Press shops, die-casting cells and washing lines drop hot, oily or wet parts under a chute. Someone has to get those parts away from the machine while they cool and drain. The chutes differ in height, and the parts must sometimes leave uphill or downhill. One conveyor often serves several machines in a week.

We need a mobile wire belt conveyor. One person wheels it to the machine, brakes it, sets height and slope with hand tools and plugs it in. Setting may be done with the body propped or on a lift truck. Liquid must fall through the belt, and parts must not slip off its edges. The belt runs all shift, and restarts under full load. Fingers must be kept out of the roller nips by guards that need a tool. After an emergency stop is released, the belt must not restart by itself. Floors are level concrete, often oily.

| Need | Target or limit |
|---|---|
| Volume | 100 a year |
| Carrying distance, roller to roller | at least 1,600 mm |
| Overall length | at most 2,200 mm |
| Overall width, castors in any position | at most 650 mm |
| Clear width for parts | at least 220 mm |
| Belt height when level | any setting from 700 to 800 mm |
| Slope | any setting to 25° up or down |
| Mass, empty | at most 100 kg |
| Load spread along the belt | 45 kg |
| Heaviest single part, anywhere on the belt | 12 kg |
| Temperature of arriving parts | up to 220 °C |
| Belt speed, adjustable in use | 3.5 to 6 m/min |
| Supply | 400 V three-phase, 16 A five-pin IEC 60309 plug |
| Protection of electrical parts | IP54 |
| Emergency stops | one within 600 mm of each end |
| Factory cost | at most €3,800, tooling spread over three years |

The designer's answer:

**1. What the load asks of the drive**

I design for 50 kg spread and 15 kg in one piece, at 30° of slope, to leave a margin over the brief. Lifting 50 kg up 30° takes 490 N × 0.5 = 245 N. Bed friction at about 0.4 adds 490 × 0.87 × 0.4 = 170 N, and the return run a little more. I take 430 N. The belt's rods run at a radius of 50 mm, so the roller needs about 22 N m.

**2. A belt and bed that stand the heat**

Plastic belts and plastic wear strips lose at 220 °C. The belt is a balanced weave of 304 wire, 283 mm wide, and the bed is bare 1.5 mm sheet with drain slots. The bed is 430 stainless, unlike the belt, so that like metals do not rub. Its studs pass through 11 mm holes in the cross members, which lets it grow 3 mm each way.

Guides slope in over the belt's edges, 1.5 mm above it, and leave about 250 mm clear. Below, PTFE skids on two bars carry the return run.

**3. Keeping the belt tight as it grows**

A belt 200 K warmer than the frame lengthens each 1,800 mm run by 1,800 × 17e-6 × 200 = 6 mm. A fixed take-up would go slack. Each tail spindle therefore moves a nut that pushes the roller's holder through two die springs, with 7 mm of outward travel.

- Cold, four springs pressed 19 mm at 25.7 N/mm give 1,950 N, or 977 N in each run.
- At friction 0.2 over half a turn, the roller grips with 0.87 × 977 = 850 N.
- With the springs 7 mm out, it still grips with 540 N, against 430 N needed.

The drive tube is knurled and left soft, so it wears before the belt does. Both rollers are 94 mm in diameter, with 104 mm rims that stand higher than the 4.4 mm belt.

**4. Motor outside the hot loop**

A drum motor would save width but would sit inside the hot belt. I put a worm gearmotor beside the discharge end, on the end of the roller's shaft. A 120 W motor gives 0.85 N m; × 60 × 0.58 = 29.5 N m at the roller. The gearbox bears 36. Its torque arm floats between rubber bushes, so the gearbox follows its shaft.

At 50 Hz the roller turns at 22.5 rpm and moves the belt 313 mm a turn, which is 7 m/min. An inverter brings that down to 3 m/min at 21 Hz. A standing worm is less efficient, about 0.31 by estimate, so the inverter allows 170% torque below 5 Hz: 0.85 × 1.7 × 60 × 0.31 = 27 N m for a loaded restart.

**5. One stand, not two pairs of legs**

Legs 1,200 mm apart would have to differ by 1,200 × sin 25° = 507 mm for the slope. One stand under the middle, with two telescopic columns and a pivot on each, needs two settings instead. Height travels from −5 to +132 mm and tilt 30° each way. At the lowest setting and full tilt the tail still clears the floor by about 75 mm. The control box then clears the castors' stems by only 22 mm and the left foot by 18 mm, which can pinch fingers; at 25° both gaps are 30 mm or more. The stop grooves in the knuckles must therefore be shortened to end the tilt at 25°; the model still lets it reach 30°.

The settings are held by friction:

- **Height:** four M8 screws at 4 kN, with friction 0.2, hold 3,200 N against about 1,200 N of body and load.
- **Tilt:** an M16 bolt at 135 N m gives about 42 kN. At friction 0.15, the joint face alone holds 42 kN × 0.15 × 29 mm = 183 N m on each side. The worst load asks about 250 N m in all.

Screw jacks would hold height positively, but it is changed only a few times a week and the cost aim rules them out. With clamps alone, a slack or oily one could let the body drop by up to 137 mm. So an M8 screw in each post stands under the sleeve as a catch. Its tapped holes are 15 mm apart: any height can be set, and the body drops less than 15 mm. The post is solid there, which gives the screw 12 mm of thread.

The control box hangs on the tail half, and the tail tube has a 7 mm wall where the drive tube has 3. Both balance the gearmotor about the pivot. Solid castor bars in the right foot weigh against motor and box on the left.

The feet are 900 mm long. On feet of 600 mm, about 19 kg at the discharge roller would tip the conveyor when it slopes 30° down; on these it takes about 51 kg. The left castors stand 50 mm further out than the right ones, on brackets welded to the foot. Without the brackets, and swung inward, they would let it tip sideways at about 8.5°; with them it takes about 14°.

**6. Sides that do many jobs at once**

Folded steel sides would need welded channels, brackets and nut strips. An aluminium extrusion, 220 × 25 mm, has the roller channel, the guide's groove and two T-slots in one section, and is light. At 200 lengths a year its die pays. Four cross members, milled to 296 mm, set the sides parallel.

**7. Closing the nips and stopping the belt**

End caps carry the sides on round the rollers. At 400 a year I sand-cast them: milling from solid wastes most of the block, and a pressure die would not pay under the cost aim. The tie straps are folded up to 4 mm below the return run.

One emergency stop is on the control box and a second on a bracket near the discharge end. Their contacts drop out the contactor, which only the reset button pulls in again. The box lid closes on a foam gasket.

**8. How it is made**

- Base: sawn steel tube and flat bar, MIG-welded and powder-coated.
- Sides, posts, sleeves, cross members, return bars: 6063 extrusions, sawn, drilled and in places milled.
- Knuckles, tilt brackets, roller holders: 6061, milled and anodised, the first two hard.
- Bed, guides, straps, control box: laser-cut and folded.
- Shafts, hubs, tubes, spindles: turned; the drive shaft's seats are ground.
- End caps: A356, sand-cast, then milled.
- Bought: belt, gearmotor, inverter, switchgear, castors, die springs, and 6204 bearings with C4 clearance for 200 °C.

**9. Order of assembly**

1. Weld and coat the base; fit castor bars, plugs, castors and posts.
2. Slide on the sleeves; fit catch screws, knuckles and tilt brackets.
3. Join the sides by the cross members; fit spindle blocks and bed.
4. Build both rollers with their holders and slide them in from the ends.
5. Thread the belt and close it with one rod.
6. Fit guides, slot covers, end caps, straps and return bars.
7. Set the body on the stand; add gearmotor, control box and second stop.
8. Wire, test the earth, set the torque limits, tension and track the belt.

**10. Check against the brief**

| Target | Verdict |
|---|---|
| 100 a year | met by the processes chosen |
| Carrying distance | met, 1,800 mm |
| Length | met, 1,972 mm |
| Width | met, 507 mm; 570 mm with a brake pedal swung out |
| Clear width | met, about 250 mm |
| Belt height | met, 696 to 833 mm |
| Slope | met as a setting, 30° each way in the model and 25° once the stop grooves are shortened; missed for oily parts, which at friction 0.2 slide from 11°. The belt needs cross flights that run between the guides; their height, spacing and hold on the rods have still to be worked out. The skids must move to the belt's edges and the straps lose their upturned edges, so a screwed-on perforated guard must close the underside from roller to roller; to be tested at 25° |
| Mass | 81 kg by modules and 91 kg piece by piece; flights, lower guard and a tilt catch add roughly 2 + 3 + 1 = 6 kg, which leaves too little to call it met; to be weighed with them in |
| 45 kg spread | met by calculation for 50 kg; the loaded restart and the grip on an oily belt to be tested |
| 12 kg part | met; level, with the castors at their worst, about 61 kg at the discharge roller tips it (81 × 377 / 498), or 58 kg at the tail roller (81 × 387 / 538); sloping 30° down toward the loaded end, about 51 or 49 kg by estimate |
| 220 °C parts | to be tested; I expect the belt to settle near 160 °C |
| Speed | met, 3 to 7 m/min |
| Supply | met at the box, by a 400 V, 16 A five-pin IEC 60309 inlet; the lead to the wall socket isn't in the model |
| One person, hand tools | wheeling takes about 30 N (97 kg × 9.81 × 0.03); clamps and catches need a 6 mm key, the tilt joints' locking screws a 4 mm key and their bolts a 24 mm torque wrench; setting to be tried by one person with the body propped |
| IP54 | to be tested |
| Emergency stops | met, 531 and 501 mm from the ends; releasing one leaves the contactor open |
| Finger guards | to be tested with a test finger, flights and lower guard in place |
| Cost | not costed; parts, labour and tooling spread over 300 machines have to be summed against €3,800 before release; served by friction clamps, sand-cast caps, shared extrusions and a standard gearmotor |

Weak spots, the third still to be mended:

- **Sideways stability.** With the left castors swung inward the wheels stand 133 mm outside the centre of mass, which is 542 mm up. It tips at about 14°, and at about 11.5° when fully raised. Wheel it lengthwise and lowered, and brake it with the castors trailing along the belt or outward.
- **Several heavy parts near one end of a steep slope** leave little margin: sloping 30° down, about 51 kg at the discharge roller tips it by estimate. Lash the base by its eye. The brief puts only 12 kg there. All 45 kg in a heap there would ask 45 × 9.81 × 0.88 = 388 N m of the tilt joints, more than the 2 × 183 = 366 N m of their faces; the tilt catch must be sized for that and the tilted body's own moment before a tip test can show whether the heap may lie there.
- **Only friction holds the body up,** until it drops onto the height catches. Prop it before slackening any clamp. Tilt needs a catch too, one that soon stops the body if a slack or oily joint slips, and still allows any setting; that need is missed. Where it grips has to be worked out: 40 mm from the pivot, the heap's 388 N m alone would press on it with nearly 10 kN. The model below has neither this catch nor the flights and lower guard, and it still has the skids in their old place, the straps' upturned edges and the stop grooves for 30°; it is not to be built until all these changes are in.
- **The bearings must be renewed with the same hot-running grade.**

design.py (build123d, millimetres) builds the pieces and their assembly, and ends with product, the parts list, where each made piece names the folder of its shop programs. Its other words: bodies: what moves as one, the first standing still; joins: how the copies of a body hold; joints: a tree, each at 0 in the pose drawn; stops: copies that meet at the end of a range; couples: gears, screws, belts and cables; rolls: how it runs on the floor; springs: their two ends; order: each copy with the way it comes from, and how far; show: about six seconds of the product at work; along: threaded on before the wire is fixed; carries: the load of its use; yearly: how many are made in a year; spec: the ratings, loads, sizes and flows of such a product; drives: what moves each axis; tools: tool points with their payload; unit: two parts of one bought reducer or screw; harnesses: wires and cables with their ends, holds and runs, cut to length. Part 1 of 5:

FILE: design.py
"""Mobile wire belt conveyor on a telescopic, tilting stand.

x runs across the belt, y along it toward the discharge end, z up. The gearmotor and the control box are on the left (-x) side.
"""
import math
from functools import cache

from build123d import *


# ---------------------------------------------------------------- sizes
# Profile slots: mouth, lip, floor, width under the lips, width of the floor
SLOT8 = (8.2, 4.5, 12.25, 20, 9)  # slot I8
SLOT6 = (6.2, 3, 9.75, 16.3, 7)  # slot I6
EDGE_SLOT = (*SLOT8[:3], 15, SLOT8[4])  # in the posts' edges: just wide enough for the clamp nut, so that its walls are 4.5 thick
CLEAR = {4: 4.5, 5: 5.5, 6: 6.6, 8: 9, 10: 11, 16: 17.5}  # clearance holes
CORE = {4: 3.3, 5: 4.2, 6: 5, 8: 6.8, 10: 8.5, 20: 18.5}  # tapping drills
PITCH = {4: 0.7, 5: 0.8, 6: 1, 8: 1.25, 10: 1.5, 16: 2, 20: 1.5}  # M20 is a fine thread
HEAD_ROOM = 13.5  # passes an M8 screw's head
SUNK_HEAD = 2.24  # ISO 10642: head over thread diameter
PLAY = 0.4  # between sliding profiles
LEAD_IN = 1  # chamfer of what is pushed into a seat
EDGE_BREAK = 0.3  # of sheet edges that a hand meets
DIE_R = 1  # small corners of the extrusions
STUD_D = 5  # clinch studs M5

# Castors and base
WHEEL_D, WHEEL_W, WHEEL_CENTRE_D, TREAD_R = 80, 30, 60, 9
CASTOR_H, CASTOR_TRAIL, CASTOR_HEAD_D, CASTOR_Y = 110, 38, 48, 420
STEM_D, STEM_L = 10, 25
FORK_W, FORK_T, FORK_CREASE, FORK_ARCH_R = 40, 2.5, 1.2, 130
RACE_D, RACE_TOP, RACE_H = 45, -5.2, 4
PEDAL_PIVOT, PEDAL_REACH, PEDAL_W, PEDAL_SWING = (40, -20), 95, 34, 12
PEDAL_BOSS_X, PEDAL_BOSS_D, PEDAL_RIBS, PEDAL_RIB_R = 24, 12, (34, 38, 42), 0.8
FOOT_X, FOOT_L, FOOT_W, FOOT_H = 150, 900, 30, 60
TUBE_WALL, TUBE_R = 4, 6.5  # wall. What lies inside clears corners of up to R5.6; they are those of EN 10219 tube
CROSS_TUBE_W, CROSS_TUBE_H = 40, 30
PLUG_HEAD, PLUG_R, PLUG_DEEP = 5, 4, 17
VENT_D = 5
CASTOR_OUT, CASTOR_BRACKET = 50, (60, 60, 15)  # the left castors stand so much further out, against tipping sideways
CASTOR_BAR, CASTOR_BAR_END, CASTOR_BAR_SCREW_Y = (20, 255, 50), 11, 250  # the right castors' nuts; their 4 kg weigh against gearmotor and box
CASTOR_BAR_CHAMFER = 4  # leads them in, and clears the tube's inside corners
LUG_T, LUG_W, LUG_H, LUG_R, LUG_EYE = 8, 28, 28, 6, 12
CASTOR_BAR_THREADS = ((0, STEM_D, STEM_L), (CASTOR_BAR_SCREW_Y - CASTOR_Y, 6, 15))  # place, size, depth
RIGHT_FOOT_HOLES = {CASTOR_Y: CLEAR[STEM_D], CASTOR_BAR_SCREW_Y: CLEAR[6]}  # underneath: place and diameter
CASTOR_X = {1: FOOT_X, -1: FOOT_X + CASTOR_OUT}  # right, left
BASE_TOP = CASTOR_H + FOOT_H
BASE_MID = CASTOR_H + FOOT_H / 2

# Columns
POST_W, POST_T, POST_RIB, POST_R = 72, 24, 30, 1.5
POST_CELL, POST_CELL_AT = (3.6, 7), (7.6, 18.5)
POST_CORE_Y, POST_THREAD, STOP_THREAD = 14, 26, 8  # the post screws' heads bear on the flat in the middle of the foot tube
SLEEVE_W, SLEEVE_T, SLEEVE_L, SLEEVE_Z, SLEEVE_R, SLEEVE_MOUTH = 85, 32, 234, 213, 2.5, 32
SLEEVE_ROOM_W, SLEEVE_ROOM_T = POST_W + 1, POST_T + 0.8  # takes the tolerances of both extrusions, EN 12020-2
LOWER, RAISE = 5, 132  # travel of the height setting: at its lowest and at full tilt the control box clears the castor stems by 22 and the left foot by 18, at 25 degrees both by 30 or more
CATCH_ZS = range(SLEEVE_Z - LOWER - 8, SLEEVE_Z + RAISE - 8, 15)  # holes for the catch screw, whose head stands under the sleeve
TENON_W, TENON_T, TENON_L, TENON_R, TENON_SCREW_Y, TENON_THREAD = 72.5, 24.5, 22, 2, 26, 14
CLAMP_Z, CLAMP_PITCH = 16, 26  # clamp screws above the sleeve's lower end
CLAMP_ZS = (CLAMP_Z, CLAMP_Z + CLAMP_PITCH)
SLEEVE_TOP = SLEEVE_Z + SLEEVE_L
POST_L = SLEEVE_TOP - TENON_L - LOWER - BASE_TOP

# Tilt joints
PIVOT_Z, JOINT_X = 480, 161
TILT = 30  # each way
KNUCKLE_R, KNUCKLE_FLANGE, KNUCKLE_FLARE, LOCK_X = 37, 3, 5.5, -12
CHEEK_T, CHEEK_R, CHEEK_RISE, CHEEK_CHAMFER = 11, 50, 24, 1
BRACKET_L, BRACKET_FLANGE, BRACKET_SCREW_Y = 130, 10, 44
SEAM_DOWN, SEAM_W, SEAM_DEEP = 4, 4, 2  # groove along the cheek's top
RELIEF_Y, RELIEF_W, RELIEF_H, RELIEF_TAPER, RELIEF_DEEP, RELIEF_R = 32, 26, 44, 8, 7, 5.5  # pockets in the cheek for screw heads and key
SPIGOT_D, SPIGOT_L, SPIGOT_PLAY, SPIGOT_THREAD = 30, 18, 0.2, 23  # the hard anodising takes 0.08 of the play
INSERT_D, INSERT_L = 20, 22  # steel thread insert of the pivot bolt
PIVOT_D, PIVOT_L, PIVOT_HEAD = 16, 35, (24, 10)  # ISO 4017
LOCK_L, LOCK_TIP_D, LOCK_TIP_L, LOCK_TIP_OUT = 20, 3.8, 3.6, 1.9  # the locking screw's brass tip leaves the spigot unmarked
RECESS_D, RECESS_DEEP = 40, 0.5  # the joint face bears outside this recess
STOP_LUG_D, STOP_LUG_L, STOP_LUG_R, STOP_LUG_SWING, STOP_LUG_PLAY = 8, 8, 30, 10, 0.3
SOCKET_DEEP, STOP_GROOVE_DEEP = SPIGOT_L + 1, STOP_LUG_L + 0.5
KNUCKLE_T = JOINT_X - FOOT_X + SLEEVE_T / 2
KNUCKLE_MID, KNUCKLE_SEAT = FOOT_X - JOINT_X, SLEEVE_TOP - PIVOT_Z
TENON_BACK, TENON_MID = KNUCKLE_MID - SLEEVE_ROOM_T / 2, (POST_W - SLEEVE_ROOM_W) / 2

# Frame. On a side profile u runs outward from its inner face and v up from its underside.
LENGTH, BODY_Y, BODY_Z = 1800, -20, 570  # the profiles end on the roller axes
INNER, SIDE_T, SIDE_H = 148, 25, 220
CROWN_V, CROWN_R, TOP_R = 130, 250, 3
WALL, FLOOR_V = 2.7, 23
SCREW_WAY = 7  # a chamber that a screw crosses is narrower than its head
GUIDE_PLAY, STRIP_PLAY = 0.8, 2  # at each end: guides and slot covers grow between the end caps
AXIS_V, STRIP_V, STRIP_W, STRIP_T = 80, 113, 15, 1
BARB, BARB_L = 0.4, 1.8  # of the slot cover
CHANNEL_H, CHANNEL_MOUTH, CHANNEL_LIP = 44, 22, 3
HEM_R, HEM_V, HEM_L, HEM_LEAD_IN, GROOVE_MOUTH, CORD_D = 2, 211, 4.5, (12, 3.5), 4.2, 4  # hook of the guide
HEM_PLAY = 0.6  # on each side of the lip and behind the hem: the guide slides on over the tolerances of die and brake
DOWEL = (10, 165)
CROSS_YS = (-780, -260, 260, 780)
CROSS_W, CROSS_H, CROSS_WALL, CROSS_FLANGE_W, CROSS_FLANGE_T = 40, 25, 2, 84, 3
CROSS_PORT_Y, PORT_D, PORT_THREAD = 13, 12, 18
TAIL_WINDOW, DRIVE_WINDOW = 306, 228  # from the roller axes
MOTOR_WINDOW = 310  # on the left the drive end's window lies beyond the motor
COVER_W, COVER_H, COVER_T, COVER_R, COVER_CHAMFER = 58, 50, 2, 4, 0.5
WINDOW_W, WINDOW_H, FRAME_HEAD_ROOM = 53, 43, 11
STRAP_W, STRAP_T, STRAP_R, STRAP_Y = 50, 2, 3, 810
STRAP_GAP, STRAP_RELIEF = 4, (2.5, 6)  # the straps' flanges end so near the belt's lower run that no finger is drawn in
BAR_W, BAR_H, BAR_L, BAR_R, BAR_Y, BAR_CAP_T, BAR_CAP_R = 36, 25, 356, 2, 402, 4, 1.5
BAR_CHAMBER, BAR_CHAMBER_Y, BAR_FLOOR, BAR_WEB = (5.6, 21), 13.2, 2.5, 2
PEG_L, PEG_H, PEG_R, PEG_CHAMFER = 10, 13, 1.2, 0.8  # of the bar caps
HOOK_W, HOOK_T, HOOK_L, HOOK_TIP, HOOK_BARB, HOOK_HOLE, HOOK_HOLE_X = 3.5, 2.5, 13.7, 17, 0.7, 5, 15
SKID_X, SKID_W, SKID_L, SKID_R, SKID_SEAT, SKID_BORE, SKID_TONGUE = 70, 30, 60, 3, 10, 20, (5.8, 1.8)  # the noses are too blunt to wedge a finger
SKID_SPACER, SKID_HOLE = (6.4, 12, SKID_SEAT), 12.5  # the spacer takes the screw's load off the PTFE
CAP_NOSE, CAP_R, CAP_HEEL_R, CAP_TAPER, CAP_EDGE_R, CAP_RIB_V = 86, 143, 58, 7, 2, 21
CAP_DRAFT = 1.2  # the caps leave the sand nose last
TONGUE_L, TONGUE_H, TONGUE_T, TONGUE_R = 60, 25, 8, 3
TONGUE_SCREWS, TONGUE_SCREW_V, TONGUE_HOLE, TONGUE_THREAD = (28, 50), 17.5, 6, 12
DOWEL_D, DOWEL_L, DOWEL_DEEP, DOWEL_PLAY = 4, 16, 10, 0.1
OUTER = INNER + SIDE_T
GUIDE_L, STRIP_L = LENGTH - 2 * GUIDE_PLAY, LENGTH - 2 * STRIP_PLAY
BRACKET_TOP = BODY_Z - PIVOT_Z
BRACKET_UNDER = BRACKET_TOP - BRACKET_FLANGE
SLOT_X = INNER + SIDE_T / 2
AXIS_Z = BODY_Z + AXIS_V
TAIL_Y, DRIVE_Y = BODY_Y - LENGTH / 2, BODY_Y + LENGTH / 2
WINDOW_YS = {1: (TAIL_WINDOW - LENGTH / 2, LENGTH / 2 - DRIVE_WINDOW), -1: (TAIL_WINDOW - LENGTH / 2, LENGTH / 2 - MOTOR_WINDOW)}  # right, left
CHANNEL_W = SIDE_T - WALL - CHANNEL_LIP
CHANNEL_U = CHANNEL_LIP + CHANNEL_W / 2

# Bed, belt and guides
BED_T, BED_W, BED_FLAT, BED_FLANGE = 1.5, 292, 280, 20  # its top is level with the rollers' crowns
BED_SHORT = (72, 38)  # the flat ends so far from the tail and the drive roller's axis
BED_NOSE, BED_NOSE_ANGLE = 12, 20  # both ends are turned down, so that the belt meets no edge
BED_STUD, BED_STUD_HOLE = (110, 32), 11  # the wide holes let the hot bed grow 3 each way
DRAIN, DRAIN_STEP, DRAIN_COUNT = (40, 8), (30, 85), (8, 5)
WIRE_W, WIRE_T, ROD_D = 3, 1.2, 2
CRIMP = 0.3  # the spirals lie in the rods' crimps; the rods are straight
SPIRAL_LEAD, STRANDS, RUN_ROWS, WRAP_ROWS = 14, 39, 92, 8
GUIDE_T, GUIDE_BEND_V, GUIDE_ANGLE, GUIDE_GAP, GUIDE_CORNER = 1.5, 171, 30, 1.5, 5
BED_ENDS = (BED_SHORT[0] - LENGTH / 2, LENGTH / 2 - BED_SHORT[1])
BED_BAYS = [(a + b) / 2 for a, b in zip(CROSS_YS, CROSS_YS[1:])]
BED_FLANGE_L = CROSS_YS[1] - CROSS_YS[0] - CROSS_FLANGE_W - 4
BED_TOP = BODY_Z + STRIP_V + CROSS_H / 2 + BED_T
BELT_T = ROD_D + 2 * WIRE_T
BELT_W = (STRANDS + 1) * SPIRAL_LEAD / 2 + WIRE_W
BELT_TOP = BED_TOP + BELT_T
GUIDE_SLOPE = math.radians(GUIDE_ANGLE)
LIP_T, GROOVE_BACK = 2 * (HEM_R - HEM_PLAY), 2 * HEM_R + GUIDE_T + HEM_PLAY
GROOVE_FLOOR, GROOVE_ROOF = HEM_V - HEM_L - HEM_PLAY, HEM_V + HEM_R + GROOVE_MOUTH
CORD_AT = (GROOVE_BACK - 0.4 * CORD_D, GROOVE_ROOF - 0.4 * CORD_D)
GUIDE_SKIRT = (BODY_Z + GUIDE_BEND_V - BELT_TOP - GUIDE_GAP) / math.cos(GUIDE_SLOPE) - (GUIDE_T / 2 - EDGE_BREAK) * math.tan(GUIDE_SLOPE)
SKID_H = 2 * AXIS_Z - BELT_TOP - BODY_Z
ROD_CIRCLE = (BED_TOP + BELT_T / 2 - AXIS_Z) / math.cos(math.pi / 2 / WRAP_ROWS)
ROD_PITCH = 2 * ROD_CIRCLE * math.sin(math.pi / 2 / WRAP_ROWS)

# Rollers, holders and take-up
ROLLER_D, ROLLER_L, RIM_D = 94, 290, 104  # the rims stand higher than the belt is thick
HUB_D, HUB_L, HUB_RIM, HUB_GRIP = 89, 20, 2, 0.08
DRIVE_BORE, TAIL_BORE = 88, 80  # the tail roller's thick wall balances the frame on its pivot, against the gearmotor
BOSS_BORE, BOSS_D, BOSS_L, WEB_T, CUP_D, HUB_KEY_L = 22, 38, 22, 5, 82, 16  # of the drive hubs
DRIVE_TUBE_PLAY = 0.1  # at each rim: the drive hubs stop on the shaft's shoulders
SUPPORT_WASHER = (20, 28, 2)  # DIN 988, between drive hub and bearing
BEARING_BORE, BEARING_D, BEARING_W = 20, 47, 14  # 6204
BEARING_FLOAT = 0.4  # outside each bearing, for the hot roller's growth
FIT = {"k6": 0.01, "h6": -0.01, "g6": -0.02, "N7": -0.02}  # ISO 286, on the diameter
SHAFT_D, SHOULDER_BORE, SHOULDER_T = 25, 41, 3
CLIP_GROOVE_D, CLIP_GROOVE_W = 19, 1.3  # DIN 471
# The tail axle rocks 0.9 degrees on a short land in each holder, so one spindle may lead the other by 5 to steer the belt
STUB_D, STUB_PLAY, STUB_LAND, STUB_NECK, STUB_TIP = 16, 0.1, 6, 15, 3.5
AXLE_PIN, AXLE_PIN_L, AXLE_PIN_HOLE, AXLE_FLOAT = 4, 40, 5.5, 1  # the pins keep it from turning, and leave it end play
SHAFT_THREAD, SHAFT_CENTRE_D, UNDERCUT, UNDERCUT_W = 18, 4, 0.2, 1.5
HOUSING_D, HOUSING_SCREW_R, SHAFT_PASSAGE = 78, 32, 28
RIB_PROUD, POCKET_L, HOLDER_GAP, HOLDER_THREAD = 0.5, 43, 50, 20
HOLDER_SLOT, HOLDER_SLOT_R, HOLDER_CORNER, SEAT_CHAMFER = 17, 5.5, 2, 0.5
TAKE_UP, RESERVE = 30, 10  # travel from slack to taut, and room for the belt's stretch
ABUTMENT_L, ABUTMENT_SCREW_V = 14, 16
SPINDLE_D, SPINDLE_AF, SPINDLE_HEX, SPINDLE_TAIL, SPINDLE_BORE = 8, 14, 9, 16, 8.3
# Each tail spindle moves a nut, which pushes its holder through two die springs. They keep the belt taut as it warms
SPRING_D, SPRING_BORE, SPRING_FREE, SPRING_FITTED, SPRING_RATE, SPRING_V = 15.4, 8.4, 76, 57, 25.7, 12.5  # ISO 10243, hole 16, rod 8; N/mm
SPRING_OUT, SPRING_IN = 7, 3  # the holder's travel; the cold belt is taut when the spring bolts' heads stand SPRING_OUT off the nut, which is room for 220 K
TAKE_UP_NUT_L, SPRING_BOLT_D, SPRING_BOLT_HEAD, SPRING_BOLT_THREAD = 16, 8, (13, 5.5), (6, 11)  # shoulder screws ISO 7379
NUT_GAP = ABUTMENT_L / 2 + SPINDLE_HEX + TAKE_UP + SPRING_BOLT_HEAD[1] + SPRING_OUT  # from the window's middle, as HOLDER_GAP
SPRING_SEATS = (NUT_GAP + TAKE_UP_NUT_L, NUT_GAP + TAKE_UP_NUT_L + SPRING_FITTED)
SPRING_BOLT_L = SPRING_OUT + TAKE_UP_NUT_L + SPRING_FITTED
SPINDLE_TIP = HOLDER_GAP + HOLDER_THREAD + RESERVE
SPINDLE_THREADS = ((SPINDLE_TIP, HOLDER_GAP - TAKE_UP - 1), (-SPINDLE_TAIL, -4))  # each from its end
HOLDER_H, HOLDER_BACK = CHANNEL_H - PLAY, SIDE_T - WALL - PLAY / 2
RIB_W, RIB_ROOT = CHANNEL_MOUTH - PLAY, CHANNEL_LIP + PLAY / 2
# Holders: from the roller's axis to heel and nose
TAIL_HOLDER = (TAIL_WINDOW - SPRING_SEATS[0] - SPRING_IN, POCKET_L - RESERVE - SPRING_OUT)
DRIVE_HOLDER, LONG_HOLDER = [(window - HOLDER_GAP, POCKET_L - 1) for window in (DRIVE_WINDOW, MOTOR_WINDOW)]
HOLDER_SEAT = SPRING_SEATS[1] - TAIL_WINDOW
HOLDER_X, SPINDLE_X = INNER - RIB_PROUD, INNER + CHANNEL_U
AXLE_SHOULDER, AXLE_END = HOLDER_X - AXLE_FLOAT, SPINDLE_X + STUB_LAND / 2 + STUB_TIP
TAIL_BEARING_X = ROLLER_L / 2 - HUB_L + SHOULDER_T
CIRCLIP_X = TAIL_BEARING_X + BEARING_W + BEARING_FLOAT
DRIVE_BEARING_X = HOLDER_X - SHOULDER_T - BEARING_W
CUP_FLOOR = DRIVE_BEARING_X - SUPPORT_WASHER[2]
DRIVE_HUB_X, BOSS_SEAT_END = CUP_FLOOR - BOSS_L, CUP_FLOOR - SEAT_CHAMFER
DRIVE_HUB_L, HUB_KEY_X = ROLLER_L / 2 - DRIVE_HUB_X, (DRIVE_HUB_X + UNDERCUT_W + BOSS_SEAT_END) / 2
# Roller tubes: bore, end, floor of the hub's seat
TAIL_TUBE = (TAIL_BORE, ROLLER_L / 2 - HUB_RIM, ROLLER_L / 2 - HUB_L - 1)
DRIVE_TUBE = (DRIVE_BORE, ROLLER_L / 2 - HUB_RIM - DRIVE_TUBE_PLAY, CUP_FLOOR - WEB_T - 1)

# Gearmotor: worm box 040 with an IEC 63 B14 motor
GEAR_X, RATIO, GEAR_TORQUE, GEAR_EFFICIENCY = -237, 60, 36, 0.58
MOTOR_WATTS, MOTOR_RPM, MOTOR_AMPS, TORQUE_LIMIT = 120, 1350, 0.42, 1.2  # the limit is set in the inverter, as a share of the motor's rated torque
START_LIMIT, START_HZ = 1.7, 5  # a higher limit below this frequency breaks the standing worm loose under a full belt
GEAR_CENTRES, GEAR_AXIS, GEAR_H, GEAR_L, GEAR_W, GEAR_FOOT = 40, 50, 121.5, 100, 71, 6.5
GEAR_HUB, GEAR_BORE, GEAR_SIDE, GEAR_SPIGOT, GEAR_PCD = 78, 18, 36.5, 60, 75
GEAR_INPUT, GEAR_FLANGE_T, WORM_WHEEL_D, WORM_WHEEL_W = 70, 7, 58.6, 18
MOTOR_FLANGE, MOTOR_PCD, MOTOR_SPIGOT, MOTOR_THREAD = 90, 75, 60, 10
MOTOR_SHAFT, MOTOR_SHAFT_L, MOTOR_KEY, MOTOR_KEY_L = 11, 23, 4, 16
MOTOR_D, MOTOR_L, MOTOR_NECK, COWL_L = 122, 190, 33, 49
TERMINAL_BOX, TERMINAL_TOP, TERMINAL_Z, TERMINAL_ENTRY, TERMINAL_BOARD = 88, 104, -95, 80, 24
TERMINAL_ROOM, TERMINAL_PITCH, BOARD_H, BOARD_T = 38, 8, 26, 12
KEY_W, KEY_L, KEY_DEPTH, HUB_KEY_DEPTH = 6, 63, 3.5, 2.8  # DIN 6885 A
ARM_T, ARM_W, ARM_Y, ARM_D, ARM_PLAY, ARM_RISE, ARM_EDGE = 4, 40, -25, 92, 0.3, 15, 18
ARM_SPACER, ARM_HOLE, ARM_BUSH_D = (8.4, 13, 15), 20, 28  # the arm's foot floats between two rubber bushes, so the gearbox follows its shaft
GUARD_D, GUARD_T, END_WASHER_D, END_WASHER_T = 88, 5, 28, 3
SLEEVE_NECK, CAP_BORE, CAP_BOSS, CAP_H, CAP_WALL = 36, 36, 44, 17, 3
SPACER_X = DRIVE_BEARING_X + BEARING_W
SPACER_L = -GEAR_X - GEAR_HUB / 2 - SPACER_X
SLEEVE_REACH = -GEAR_X - GEAR_SIDE - ARM_T - OUTER - 2

# Control box. It hangs on the tail half, against the gearmotor's weight. In its own frame X runs toward the tail, Y up and Z from the back to the lid
BOX_W, BOX_H, BOX_D, BOX_T, BOX_Y, BOX_Z = 300, 280, 130, 2, -390, 560
BOX_RIM, RIM_R, PLATE_R, LID_D, LID_GAP, LID_RELIEF, LID_SEAM = 18, 1, 5, 16, 3, 1, 0.2
GASKET_T, GASKET_W, GASKET_HOLE, GASKET_R = 6, 16, 7.5, (3, 6)
STANDOFF, CLINCH_HOLE = (5, 7.1, 6), 5.4  # the standoffs leave the gasket 4 of its 6
PLATE_SPACER, PLATE_PLAY, PLATE_STUD_IN = (5.3, 10, 6), 2, 10
LEGEND_T, DIAL_D, DIAL_SWING, DIAL_TICKS, TICK_R, TICK_W, TICK_DEEP = 1, 50, 300, 11, (17, 23), 0.2, 0.3
HANGER_T, HANGER_W, HANGER_H, HANGER_Y, HANGER_OFF, HANGER_STUD_D, HANGER_STUDS = 3, 70, 100, 95, 7, 6, (-30, -85)
RAIL_L, RAIL_AT, RAIL_SCREW, RAIL_T, RAIL_H, RAIL_FACE = 150, (28, -22), 50, 1, 7.5, 5.5
DUCT_L, DUCT_W, DUCT_H, DUCT_T, DUCT_OFF, DUCT_SLOT, DUCT_PITCH, DUCT_CATCH = 130, 25, 60, 1.5, 80, 5, 10, 55
INVERTER, INVERTER_HOLES, INVERTER_SINK, INVERTER_TOP, INVERTER_BASE, INVERTER_XY = (72, 143, 122), (60, 131), 43, 59, 3, (-90, -8)
INLET_Y, INLET_HOLE, INLET_SCREWS, SWITCH_Y, SWITCH_HOLE, SWITCH_SCREWS, SWITCH_CLAMP, SUPPLY_Z = -70, 50, 48, 80, 10, 36, (4, 6, 9), 85
INLET_PINS, INLET_PIN_R, INLET_DEEP = ("PE", "L1", "L2", "L3", "N"), 13.25, 20  # IEC 60309-2: anticlockwise on the pins' face, from the earth pin below
OPERATOR_XS = {"Emergency stop": 85, "Reset button": 38, "Start button": 4, "Stop button": -30, "Speed control": -105}
OPERATOR_HOLE, NOTCH, NOTCH_AT, GLAND_HOLE, BLOCK_L, BLOCK_ENTRY, POT_DEEP = 22.3, (3.2, 3.9), (0, 11), 16.2, 38, 39, 30
TIE_XS, TIE_Z, TIE_MOUNT, TIE_MOUNT_H = (-55, -15, 55), 108, 19, 4.5
STOP_TIE_X, STOP_TIE_Z, STRIP_X = -55, 22, -25  # the stop cable is tied under the box's top, and its jacket ends there
OUTPUT_X, GLAND_X, BOX_EARTHS, LID_STUD, BOND_STUD, BOND_Y = 18, -65, ((88, 90), (-20, 90)), (70, -100), (-45, -70), -385
CABLE_D, DRIP_DROP, CLIP_SCREW, CLIP_AXIS, CLIP_W, CLIP_T = 7, 70, 12, 5.8, 12, 0.8
BOX_CLIP_YS = (-125, -50)
MOTOR_CLIP_YS, STOP_CLIP_YS = range(-150, 551, 140), range(-115, 321, 145)  # on the left side's outer face
# The second emergency stop stands by the discharge end, on a bracket.
STATION_Y, STATION_OFF, STATION_V = 465, 70, 78
STATION_W, STATION_H, STATION_BASE, STATION_WALL, STATION_R, STATION_SCREWS, STATION_BLOCK = 68, 53, 33, 2.5, 5, (40, 54), (30, 18, 24)
SHELF_T, SHELF_W, SHELF_HEEL, SHELF_SCREW_Y = 4, 70, 7.5, 22
STOP_GLAND_AT, STOP_GLAND_HOLE = (-35, 118), 20.4  # in the box's end plate
# Screws in the left side's outer face, in the web over its bottom slot
SIDE_SCREW_YS = sorted([*MOTOR_CLIP_YS, *STOP_CLIP_YS, STATION_Y - SHELF_SCREW_Y, STATION_Y + SHELF_SCREW_Y])
# Rail devices: width, height, height of the nose, depth of the shoulders, depth
END_STOP, TERMINAL, BREAKER, CONTACTOR = (8, 45, 30, 25, 33), (5.2, 47.7, 33.4, 31.5, 42), (53.4, 85, 45, 44, 68), (45, 58, 35, 51, 73)
RAIL_ROW = (END_STOP, CONTACTOR, END_STOP, BREAKER, *[TERMINAL] * 4, END_STOP)
ENTRY = 0.55  # the wires go in at this share of the shoulders' depth
LID_SCREWS = (BOX_W - BOX_RIM, BOX_H - BOX_RIM)
LID_SPOTS = [(a * LID_SCREWS[0] / 2, b * LID_SCREWS[1] / 2) for a in (-1, 0, 1) for b in (-1, 0, 1) if a or b]
PLATE_W, PLATE_H = BOX_W - 2 * (BOX_RIM + PLATE_PLAY), BOX_H - 2 * (BOX_RIM + PLATE_PLAY)
PLATE_STUDS = (PLATE_W - 2 * PLATE_STUD_IN, PLATE_H - 2 * PLATE_STUD_IN)
PLATE_TOP = 2 * BOX_T + PLATE_SPACER[2]

SIDES = (1, -1)  # right, left
UP = (Align.CENTER, Align.CENTER, Align.MIN)
DOWN = (Align.CENTER, Align.CENTER, Align.MAX)
CUT = Mode.SUBTRACT


# ---------------------------------------------------------------- helpers
def facing(point, way, x_dir=None):
    """A place at point whose z axis runs along way."""
    return Plane(origin=point, z_dir=way, x_dir=x_dir).location


def area(x0, x1, y0, y1, radius=0):
    """A rectangle between two pairs of coordinates."""
    with BuildSketch() as sketch:
        with Locations(((x0 + x1) / 2, (y0 + y1) / 2)):
            if radius:
                RectangleRounded(x1 - x0, y1 - y0, radius)
            else:
                Rectangle(x1 - x0, y1 - y0)
    return sketch.sketch


def t_slot(slot):
    """The section of a profile slot, with its mouth at the origin and its floor toward +y."""
    mouth, lip, floor, wide, flat = slot
    half = [(mouth / 2, 0), (mouth / 2, lip), (wide / 2, lip), (wide / 2, floor - (wide - flat) / 2), (flat / 2, floor)]
    with BuildSketch() as sketch:
        Polygon(*half, *[(-x, y) for x, y in reversed(half)], align=None)
    return sketch.sketch


def folded(points, thick, radius):
    """The section of a bent sheet, from the corners of its middle line and its inside radius."""
    with BuildSketch() as sketch:
        with BuildLine():
            FilletPolyline(*points, radius=radius + thick / 2)
        trace(line_width=thick)
    return sketch.sketch


def edges_broken(sheet, thick):
    """A sheet piece with its cut outline chamfered on both sides. The holes stay square, as clinch studs need them."""
    with BuildPart() as piece:
        add(sheet)
        narrow = piece.faces().filter_by(lambda face: 2 * face.area < thick * face.outer_wire().length)
        cut = narrow.filter_by(lambda face: any(abs(edge.length - thick) < 0.001 for edge in face.edges()))
        cut_edges = set(cut.edges())
        chamfer([edge for face in piece.faces() - cut for edge in face.outer_wire().edges() if edge in cut_edges], EDGE_BREAK)
    return piece.part


def blind_thread(d, depth, flat=False):
    """What drill and tap take out of a blind hole that runs from the origin toward -z."""
    drilled = depth + 2 * PITCH[d]
    with BuildPart() as hole:
        with BuildSketch(Plane.XZ):
            Polygon((0, 0), (0, -drilled - (0 if flat else 0.3 * CORE[d])), (CORE[d] / 2, -drilled), (CORE[d] / 2, -depth), (d / 2, -depth), (d / 2, 0), align=None)
        revolve(axis=Axis.Z)
    return hole.part


def turned(*outline):
    """A body of revolution about z, from the (radius, z) corners of its half section."""
    with BuildPart() as body:
        with BuildSketch(Plane.XZ):
            Polygon(*outline, align=None)
        revolve(axis=Axis.Z)
    return body.part


def both_ends(half):
    """A half section that is the same toward -z."""
    return [*half, *[(r, -z) for r, z in reversed(half)]]


def ring(bore, outside, thick):
    with BuildPart() as body:
        Cylinder(outside / 2, thick, align=UP)
        Hole(bore / 2)
    return body.part


def mirrored(piece, plane):
    with BuildPart() as other:
        add(piece)
        mirror(about=plane, mode=Mode.REPLACE)
    return other.part


def square(pitch_x, pitch_y=None):
    """The four corners of a hole pattern."""
    return [(a * pitch_x / 2, b * (pitch_y or pitch_x) / 2) for a in SIDES for b in SIDES]


def bolt_circle(d):
    """Four holes at 45 degrees."""
    return square(d / math.sqrt(2))


# ---------------------------------------------------------------- standard parts
CAP_HEAD = {4: (7, 3), 6: (10, 5), 8: (13, 6)}  # ISO 4762: head, key
BUTTON_HEAD = {4: (7.6, 2.5), 5: (9.5, 3), 6: (10.5, 4), 8: (14, 5)}  # ISO 7380: head, key (the key also of ISO 10642)
NUT = {4: (7, 3.2), 5: (8, 4.7), 6: (10, 5.2), 8: (13, 6.8)}  # ISO 4032: across flats, height
# Washers: bore, outside, thickness
PIVOT_WASHER, SKID_WASHER, BED_WASHER, ARM_WASHER = (17, 39, 4), (6.4, 18, 1.6), (5.3, 15, 2), (8.4, 24, 2)
WASHER_M5, LOCK_WASHER_M5, LOCK_WASHER_M6, BOND_WASHER = (5.3, 10, 1), (5.3, 10, 0.6), (6.4, 11, 0.7), (5.1, 16, 1.2)
TAG_T = 1  # of a ring tag
GLAND_FLATS = {16: (19, 22), 20: (24, 26)}  # of a cable gland and its lock nut
# Slot nuts: length, thread to the near end, width, thickness, upright side, rib width, rib height, sprung ball, how far it stands out
SLOT_NUT = {SLOT8: (22, 8, 13.5, 6.4, 4, 7.8, 1.2, 3.5, 1.3), SLOT6: (17, 6, 10.6, 5, 3.2, 5.9, 0.9, 3, 1.2)}


def hexagon(across_flats, height):
    with BuildPart() as bar:
        with BuildSketch():
            RegularPolygon(across_flats / 2, 6, major_radius=False)
        extrude(amount=height)
    return bar.part


def socket_screw(d, length, head, key, socket):
    """A screw from the (radius, z) corners of its head, with a hexagon socket."""
    top = head[-1][1]
    with BuildPart() as screw:
        add(turned((0, -length), (d / 2 - 0.5, -length), (d / 2, 0.5 - length), *head, (0, top)))
        with Locations((0, 0, top - socket)):
            add(hexagon(key, socket), mode=CUT)
    return screw.part


@cache
def make_cap_screw(d, length):
    head, key = CAP_HEAD[d]
    return socket_screw(d, length, [(d / 2, 0), (head / 2, 0), (head / 2, 0.9 * d), (head / 2 - 0.1 * d, d)], key, 0.55 * d)


@cache
def make_button_screw(d, length):
    head, key = BUTTON_HEAD[d]
    return socket_screw(d, length, [(d / 2, 0), (head / 2, 0), (head / 2, 0.1 * d), (0.4 * head, 0.35 * d), (0.24 * head, 0.55 * d)], key, 0.35 * d)


@cache
def make_countersunk_screw(d, length):
    return socket_screw(d, length, [(d / 2, -0.62 * d), (SUNK_HEAD * d / 2, 0)], BUTTON_HEAD[d][1], 0.44 * d)


@cache
def make_set_screw(d, length):
    return socket_screw(d, length, [(d / 2, 0)], d / 2, 0.6 * d)


@cache
def make_pivot_bolt():
    with BuildPart() as bolt:
        add(hexagon(*PIVOT_HEAD))
        Cylinder(PIVOT_D / 2, PIVOT_L, align=DOWN)
        chamfer(bolt.edges().group_by(Axis.Z)[0], 0.6)
    return bolt.part


@cache
def make_spring_bolt():
    """The origin is under its head."""
    (head, high), (d, long), r = SPRING_BOLT_HEAD, SPRING_BOLT_THREAD, SPRING_BOLT_D / 2
    return socket_screw(d, SPRING_BOLT_L + long, [(d / 2, -SPRING_BOLT_L), (r, -SPRING_BOLT_L), (r, 0), (head / 2, 0), (head / 2, high - 0.5), (head / 2 - 0.5, high)], 4, 3.3)


@cache
def make_brass_tip():
    return turned((0, 0), (LOCK_TIP_D / 2 - 0.3, 0), (LOCK_TIP_D / 2, 0.3), (LOCK_TIP_D / 2, LOCK_TIP_L), (0, LOCK_TIP_L))


@cache
def make_locking_screw():
    """M8; its tip's face lies on z = 0."""
    tip = make_brass_tip()
    with BuildPart() as screw:
        with Locations((0, 0, LOCK_L)):
            Cylinder(4, LOCK_L - LOCK_TIP_OUT, align=DOWN)
        chamfer(screw.edges().filter_by(GeomType.CIRCLE), 0.6 * PITCH[8])
        add(tip, mode=CUT)
        with Locations((0, 0, LOCK_L - 5)):
            add(hexagon(4, 5), mode=CUT)
    return screw.part


@cache
def make_bed_nut():
    """ISO 7042, M5."""
    with BuildPart() as nut:
        add(hexagon(NUT[5][0], 3.7))
        Cone(NUT[5][0] / 2, 3.3, 5.1, align=UP)
        Hole(STUD_D / 2)
    return nut.part


@cache
def make_nut(d):
    with BuildPart() as nut:
        add(hexagon(*NUT[d]))
        Hole(d / 2)
    return nut.part


@cache
def make_pin(d, length):
    return turned((0, 0), (d / 2, 0), (d / 2, length - 0.5), (d / 2 - 0.5, length), (0, length))


@cache
def make_threaded_rod(d, length):
    return turned((0, -length), (d / 2, -length), (d / 2, 0), (0, 0))


@cache
def make_clinch_nut():
    """M4; its shank sits in the sheet below z = 0."""
    return turned((2, -0.9), (CLINCH_HOLE / 2, -0.9), (CLINCH_HOLE / 2, 0), (3.95, 0), (3.95, 2), (2, 2))


def slot_nut_blank(slot, length):
    _, end, wide, thick, side, neck, rib, _, _ = SLOT_NUT[slot]
    half = [(wide / 2 - thick + side, -thick), (wide / 2, -side), (wide / 2, 0), (neck / 2, 0), (neck / 2, rib)]
    with BuildPart() as blank:
        with BuildSketch(Plane.YZ.offset(-end)):
            Polygon(*half, *[(-y, z) for y, z in reversed(half)], align=None)
        extrude(amount=length)
    return blank.part


@cache
def make_slot_nut(slot, d):
    length, end, _, thick, *_, ball, proud = SLOT_NUT[slot]
    with BuildPart() as nut:
        add(slot_nut_blank(slot, length))
        with Locations((length - end - ball / 2 - 0.6, 0, ball / 2 - thick - proud)):
            Sphere(ball / 2)
        Hole(d / 2)
    return nut.part


@cache
def make_clamp_nut():
    with BuildPart() as nut:
        add(slot_nut_blank(SLOT8, CLAMP_PITCH + 2 * SLOT_NUT[SLOT8][1]))
        with Locations((0, 0), (CLAMP_PITCH, 0)):
            Hole(4)  # M8
    return nut.part


@cache
def make_bearing_inner_ring():
    half = [(14.3, 0), (BEARING_BORE / 2 + 0.6, 0), (BEARING_BORE / 2, 0.6)]
    return turned(*half, *[(r, BEARING_W - z) for r, z in reversed(half)])


@cache
def make_bearing_outer_ring():
    """With its balls and seals."""
    half = [(14.35, 0.3), (20, 0.3), (20, 0), (BEARING_D / 2 - 0.6, 0), (BEARING_D / 2, 0.6)]
    return turned(*half, *[(r, BEARING_W - z) for r, z in reversed(half)])


@cache
def make_circlip():
    """DIN 471, 20 x 1.2."""
    with BuildPart() as clip:
        with BuildSketch():
            with Locations((0, 0.5)):
                Circle(11.6)
            add(area(-5.8, 5.8, -13, -6, 1))
            Circle(CLIP_GROOVE_D / 2, mode=CUT)
            add(area(-1.8, 1.8, -14, 0), mode=CUT)
            with Locations((-3.8, -10.9), (3.8, -10.9)):
                Circle(1, mode=CUT)
        extrude(amount=1.2)
    return clip.part


@cache
def make_key(length):
    with BuildPart() as key:
        with BuildSketch():
            SlotOverall(length, KEY_W)
        extrude(amount=KEY_W)
    return key.part


# ---------------------------------------------------------------- castors: the head seats on z = 0, the wheel trails toward +x
WHEEL_AT = (CASTOR_TRAIL, 0, WHEEL_D / 2 - CASTOR_H)


@cache
def make_castor_head():
    rim, stem = CASTOR_HEAD_D / 2 - 2, STEM_D / 2
    return turned((0, -10), (8.5, -10), (8.5, -7.9), (6, -7.9), (6, -5), (rim, -5), (rim, -2), (rim - 2, 0),
                  (stem, 0), (stem, STEM_L - LEAD_IN), (stem - LEAD_IN, STEM_L), (0, STEM_L))


def fork_plan(inset):
    """The pressed fork from above: round about the ball race, its legs drawn in to a crease before the axle."""
    r, half = CASTOR_HEAD_D / 2 - inset, FORK_W / 2 - inset
    side = [(0, r), (CASTOR_TRAIL - 11, half - FORK_CREASE), (CASTOR_TRAIL - 9, half), (2 * CASTOR_TRAIL, half)]
    with BuildSketch() as plan:
        with BuildLine():
            Polyline(*[(x, -y) for x, y in side], *reversed(side))
            ThreePointArc((0, r), (-r, 0), (0, -r))
        make_face()
    return plan.sketch


@cache
def make_castor_fork():
    top, front, back, tip = RACE_TOP - RACE_H, -CASTOR_HEAD_D / 2 - 1, CASTOR_TRAIL + 10, WHEEL_AT[2] - 10
    with BuildPart() as fork:
        extrude(Plane.XY.offset(top) * fork_plan(0), amount=-CASTOR_H)
        extrude(Plane.XY.offset(top - FORK_T) * fork_plan(FORK_T), amount=-CASTOR_H, mode=CUT)
        with BuildSketch(Plane.XZ) as legs:
            with BuildLine():
                edge = Polyline((CASTOR_TRAIL - 5, tip), (back, tip), (back, -13), (27, -13), (25, 0), (front, 0), (front, -21))
                RadiusArc(edge @ 1, edge @ 0, FORK_ARCH_R)
            make_face()
            fillet(legs.vertices().filter_by_position(Axis.X, CASTOR_TRAIL - 5.5, back), 8)
        extrude(amount=CASTOR_HEAD_D, both=True, mode=Mode.INTERSECT)
        with Locations((0, 0, top)):
            Cylinder(RACE_D / 2, RACE_H, align=UP)  # the ball race stands out of the crown
        fillet(fork.edges().group_by(Axis.Z)[-1], 1.5)
        with Locations((0, 0, top - FORK_T)):
            Cylinder(RACE_D / 2 - FORK_T, RACE_H, align=UP, mode=CUT)
        Hole(6.1)
        with Locations(Location(WHEEL_AT, (90, 0, 0))):
            Cylinder(4, FORK_W)  # axle
            with Locations((0, 0, FORK_W / 2), (0, 0, -FORK_W / 2 - 3.5)):
                add(hexagon(12, 3.5))
        with Locations(Location((PEDAL_PIVOT[0], 0, PEDAL_PIVOT[1]), (90, 0, 0))):
            Cylinder(2, FORK_W)  # pedal rivet
    return fork.part


@cache
def make_castor_wheel():
    rim, side, hub = WHEEL_CENTRE_D / 2, WHEEL_W / 2, FORK_W / 2 - FORK_T - 0.2
    return turned(*both_ends([(rim, side - 1), (rim - 3, side + 0.5), (9, side + 1), (7, hub), (4.1, hub)]))


@cache
def make_castor_tyre():
    with BuildPart() as tyre:
        Cylinder(WHEEL_D / 2, WHEEL_W)
        fillet(tyre.edges().filter_by(GeomType.CIRCLE), TREAD_R)
        Hole(WHEEL_CENTRE_D / 2)
    return tyre.part


@cache
def make_castor_shoe():
    """About its rivet, released. It meets the tread after PEDAL_SWING."""
    tread = Vector(CASTOR_TRAIL - PEDAL_PIVOT[0], WHEEL_AT[2] - PEDAL_PIVOT[1]).rotate(Axis.Z, PEDAL_SWING)
    with BuildPart() as shoe:
        with BuildSketch(Plane.XZ):
            Polygon((-4, -4), (8, -7), (18, -22), (42, -10), (44, 0), (12, 0), (6, 4), (-4, 4), align=None)
            Circle(2.1, mode=CUT)
            with Locations(tread):
                Circle(WHEEL_D / 2, mode=CUT)
        extrude(amount=FORK_W / 2 - FORK_T - 0.2, both=True)
    return shoe.part


@cache
def make_castor_pedal():
    reach = PEDAL_REACH - PEDAL_PIVOT[0]
    with BuildPart() as pedal:
        with BuildSketch(Plane.XZ):
            Polygon((-4, 4), (6, 4), (12, 0), (reach - 10, 0), (reach, 5), (reach, 9), (reach - 12, 5), (14, 5), (8, 8), (-4, 8), align=None)
        extrude(amount=PEDAL_W / 2, both=True)
        fillet(pedal.edges().filter_by(Axis.Y).group_by(Axis.X)[-1], 1.5)
        with Locations((PEDAL_BOSS_X, 0, 5)):
            Cone(PEDAL_BOSS_D / 2, PEDAL_BOSS_D / 2 - 1.5, 2, align=UP)  # over the rivet that holds it to the shoe
        with Locations(*[facing((x, 0, 5), (0, 1, 0)) for x in PEDAL_RIBS]):
            Cylinder(PEDAL_RIB_R, PEDAL_W - 4)  # tread
    return pedal.part


# ---------------------------------------------------------------- base
def box_section(w, h):
    with BuildSketch() as section:
        RectangleRounded(w, h, TUBE_R)
        RectangleRounded(w - 2 * TUBE_WALL, h - 2 * TUBE_WALL, TUBE_R - TUBE_WALL, mode=CUT)
    return section.sketch


def foot_tube(holes):
    with BuildPart() as tube:
        extrude(Plane.XZ * box_section(FOOT_W, FOOT_H), amount=FOOT_L / 2, both=True)
        for y, d in holes.items():
            with Locations(*[(0, e * y) for e in SIDES]):
                Cylinder(d / 2, FOOT_H, align=DOWN, mode=CUT)
        with Locations(*[(0, e * POST_CORE_Y) for e in SIDES]):
            Hole(CLEAR[8] / 2)
            Cylinder(HEAD_ROOM / 2, FOOT_H, align=DOWN, mode=CUT)  # the post screws go in from below
    return tube.part


def make_right_foot_tube():
    return foot_tube(RIGHT_FOOT_HOLES)


def make_left_foot_tube():
    return foot_tube({})


def make_cross_tube():
    with BuildPart() as tube:
        extrude(Plane.YZ * box_section(CROSS_TUBE_W, CROSS_TUBE_H), amount=FOOT_X - FOOT_W / 2, both=True)
        Cylinder(VENT_D / 2, CROSS_TUBE_H, align=DOWN, mode=CUT)  # vent for welding
    return tube.part


@cache
def make_castor_bracket():
    """Welded to the left foot tube's outer face, flush with its underside, and tapped M10 for the castor's stem. x runs outward."""
    long, wide, thick = CASTOR_BRACKET
    with BuildPart() as bracket:
        with BuildSketch() as plan:
            add(area(0, long, -wide / 2, wide / 2))
            fillet(plan.vertices().group_by(Axis.X)[-1], LUG_R)
            with Locations((CASTOR_OUT - FOOT_W / 2, 0)):
                Circle(STEM_D / 2, mode=CUT)
        extrude(amount=thick)
    return bracket.part


@cache
def make_castor_bar():
    """It lies in the foot tube, toward -y from the castor's stem. The stem and a screw draw it against the tube's floor."""
    with BuildPart() as bar:
        with Locations((0, CASTOR_BAR_END)):
            Box(*CASTOR_BAR, align=(Align.CENTER, Align.MAX, Align.MIN))
        chamfer(bar.edges().filter_by(Plane.XY), CASTOR_BAR_CHAMFER)
        for y, d, depth in CASTOR_BAR_THREADS:
            with Locations(facing((0, y, 0), (0, 0, -1))):
                add(blind_thread(d, depth), mode=CUT)
    return bar.part


def lug_outline():
    with BuildSketch() as outline:
        add(area(-LUG_W, 0, 0, LUG_H))
        fillet(outline.vertices().group_by(Axis.X)[0].sort_by(Axis.Y)[-1], LUG_R)
        with Locations((-LUG_W / 2, LUG_H - LUG_W / 2)):
            Circle(LUG_EYE / 2, mode=CUT)
    return outline.sketch


def make_post_lug():
    """A lashing eye on the cross tube, against the left foot tube. It ends before the post's slot, so that the post's screws alone place the post."""
    with BuildPart() as lug:
        extrude(Plane.XZ * lug_outline(), amount=LUG_T / 2, both=True)
    return lug.part


@cache
def make_tube_plug():
    w, h = FOOT_W - 2 * TUBE_WALL, FOOT_H - 2 * TUBE_WALL
    with BuildPart() as plug:
        with BuildSketch():
            RectangleRounded(FOOT_W, FOOT_H, PLUG_R)
        extrude(amount=PLUG_HEAD)
        fillet(plug.edges().group_by(Axis.Z)[-1], 1.5)
        Box(w - 2.4, h - 2.4, PLUG_DEEP, align=DOWN)
        with BuildSketch(*[Plane.XY.offset(-4 * k) for k in range(1, 5)]):
            RectangleRounded(w + 0.08, h + 0.08, TUBE_R - TUBE_WALL)
        extrude(amount=0.9)  # ribs, as pressed in
        Box(w - 5.6, h - 5.6, PLUG_DEEP, align=DOWN, mode=CUT)
    return plug.part


# ---------------------------------------------------------------- columns and tilt joints, drawn for the right side
STOP_SCREW_Z = SLEEVE_Z + CLAMP_ZS[1] + SLOT_NUT[SLOT8][1] + RAISE + CAP_HEAD[4][0] / 2


def post_section():
    with BuildSketch() as section:
        RectangleRounded(POST_T, POST_W, POST_R)
        add(area(-FOOT_W / 2, 0, -POST_RIB / 2, POST_RIB / 2, DIE_R))
        with Locations(Location((-FOOT_W / 2, 0), -90)):
            add(t_slot(SLOT8), mode=CUT)
        with Locations(Location((0, -POST_W / 2), 0), Location((0, POST_W / 2), 180)):
            add(t_slot(EDGE_SLOT), mode=CUT)
        with Locations(*[(0, e * POST_CORE_Y) for e in SIDES]):
            Circle(CORE[8] / 2, mode=CUT)
        with Locations(*square(2 * POST_CELL_AT[0], 2 * POST_CELL_AT[1])):
            RectangleRounded(*POST_CELL, POST_R, mode=CUT)
    return section.sketch

@cache
def make_post():
    with BuildPart() as post:
        extrude(post_section(), amount=POST_L)
        with Locations(*[(0, e * POST_CORE_Y) for e in SIDES]):
            Cylinder(4, POST_THREAD, align=UP, mode=CUT)  # M8
        with Locations(*[facing((0, e * (POST_W / 2 - SLOT8[2]), STOP_SCREW_Z - BASE_TOP), (0, e, 0)) for e in SIDES]):
            add(blind_thread(4, STOP_THREAD), mode=CUT)  # for the stop screw, either way round
        with Locations(*[facing((POST_T / 2, 0, z - BASE_TOP), (1, 0, 0)) for z in CATCH_ZS]):
            Cylinder(4, POST_T, align=DOWN, mode=CUT)  # M8 for the catch screw, through to the slot
    return post.part


def sleeve_outline():
    return area(-SLEEVE_T / 2, SLEEVE_T / 2, -SLEEVE_W / 2, SLEEVE_W / 2, SLEEVE_R)


def sleeve_section():
    """A C that lies against the post on its clamp side (+y)."""
    with BuildSketch() as section:
        add(sleeve_outline())
        add(area(-SLEEVE_ROOM_T / 2, SLEEVE_ROOM_T / 2, POST_W / 2 - SLEEVE_ROOM_W, POST_W / 2, DIE_R), mode=CUT)
        add(area(-SLEEVE_T, 0, -SLEEVE_MOUTH / 2, SLEEVE_MOUTH / 2), mode=CUT)
    return section.sketch


def make_right_sleeve():
    with BuildPart() as sleeve:
        extrude(sleeve_section(), amount=SLEEVE_L)
        with Locations(*[facing((0, 0, z), (0, 1, 0)) for z in CLAMP_ZS]):
            Cylinder(CLEAR[8] / 2, SLEEVE_W, align=UP, mode=CUT)
        with Locations(*[facing((0, e * TENON_SCREW_Y, SLEEVE_L - TENON_L / 2), (-1, 0, 0)) for e in SIDES]):
            Cylinder(CLEAR[6] / 2, SLEEVE_T, align=UP, mode=CUT)
    return sleeve.part


def make_left_sleeve():
    return mirrored(make_right_sleeve(), Plane.YZ)


def knuckle_outline():
    """Round about the pivot, it flares into the flange."""
    flare = KNUCKLE_SEAT + KNUCKLE_FLANGE + KNUCKLE_FLARE
    with BuildSketch() as outline:
        Circle(KNUCKLE_R)
        add(area(-KNUCKLE_R, KNUCKLE_R, -KNUCKLE_R, 0), mode=CUT)
        add(area(-KNUCKLE_R, KNUCKLE_R, KNUCKLE_SEAT, 0))
        add(area(-SLEEVE_W / 2, SLEEVE_W / 2, KNUCKLE_SEAT, flare))
        with Locations(*[(e * (KNUCKLE_R + KNUCKLE_FLARE), flare) for e in SIDES]):
            Circle(KNUCKLE_FLARE, mode=CUT)
    return Plane.YZ * outline.sketch


def knuckle_flange():
    return Pos(KNUCKLE_MID, 0, KNUCKLE_SEAT) * sleeve_outline()


def tenon_section():
    """It lies against the sleeve's inner lips, where the screws draw it."""
    return Pos(0, TENON_MID, KNUCKLE_SEAT) * area(TENON_BACK, TENON_BACK + TENON_T, -TENON_W / 2, TENON_W / 2, TENON_R)


def over_pivot(swing, width):
    """A curved slot that reaches so many degrees each way."""
    middle = CenterArc((0, 0), STOP_LUG_R, 90 - swing, 2 * swing, mode=Mode.PRIVATE)
    with BuildSketch() as slot:
        SlotArc(middle, width)
    return Plane.YZ * slot.sketch


def stop_groove():
    """Its ends limit the tilt."""
    return over_pivot(TILT + STOP_LUG_SWING, STOP_LUG_D)


def stop_lug():
    return over_pivot(STOP_LUG_SWING, STOP_LUG_D - STOP_LUG_PLAY)


def make_right_knuckle():
    """Lower half of the tilt joint. The origin is on the pivot, in the face that the bracket is clamped to."""
    outline, flange, tenon, groove = knuckle_outline(), knuckle_flange(), tenon_section(), stop_groove()
    with BuildPart() as knuckle:
        extrude(outline, amount=KNUCKLE_T, dir=(-1, 0, 0))
        extrude(flange, amount=KNUCKLE_R - KNUCKLE_SEAT + 1, mode=Mode.INTERSECT)
        extrude(flange, amount=KNUCKLE_FLANGE)
        extrude(tenon, amount=-TENON_L)
        chamfer(knuckle.edges().group_by(Axis.Z)[0], LEAD_IN)
        with Locations(Plane.YZ):
            CounterBoreHole(CLEAR[PIVOT_D] / 2, SPIGOT_D / 2, SOCKET_DEEP)
            Hole(RECESS_D / 2, RECESS_DEEP)
        extrude(groove, amount=STOP_GROOVE_DEEP, dir=(-1, 0, 0), mode=CUT)
        with Locations(facing((LOCK_X, 0, 0), (0, -1, 0))):
            Cylinder(4, KNUCKLE_R + 1, align=UP, mode=CUT)  # M8 for the locking screw
        with Locations(*[facing((TENON_BACK, e * TENON_SCREW_Y, KNUCKLE_SEAT - TENON_L / 2), (-1, 0, 0)) for e in SIDES]):
            add(blind_thread(6, TENON_THREAD), mode=CUT)
    return knuckle.part


def make_left_knuckle():
    return mirrored(make_right_knuckle(), Plane.YZ)


def cheek_outline():
    corner = Vector(BRACKET_L / 2, BRACKET_UNDER - CHEEK_RISE)
    turn = math.atan2(corner.Y, corner.X) - math.acos(CHEEK_R / corner.length)
    y, z = CHEEK_R * math.cos(turn), CHEEK_RISE + CHEEK_R * math.sin(turn)  # where the flank meets the round
    flank = [(y, z), (BRACKET_L / 2, BRACKET_UNDER), (BRACKET_L / 2, BRACKET_TOP)]
    with BuildSketch() as outline:
        with BuildLine():
            Polyline(*flank, *[(-u, v) for u, v in reversed(flank)])
            ThreePointArc((-y, z), (0, CHEEK_RISE - CHEEK_R), (y, z))
        make_face()
    return Plane.YZ * outline.sketch


def cheek_reliefs():
    low, far = BRACKET_UNDER - RELIEF_H, RELIEF_Y + RELIEF_W
    with BuildSketch() as reliefs:
        Polygon((RELIEF_Y, low), (far - RELIEF_TAPER, low), (far, BRACKET_UNDER), (RELIEF_Y, BRACKET_UNDER), align=None)
        fillet(reliefs.vertices(), RELIEF_R)
        mirror(about=Plane.YZ)
    return Plane.YZ * reliefs.sketch
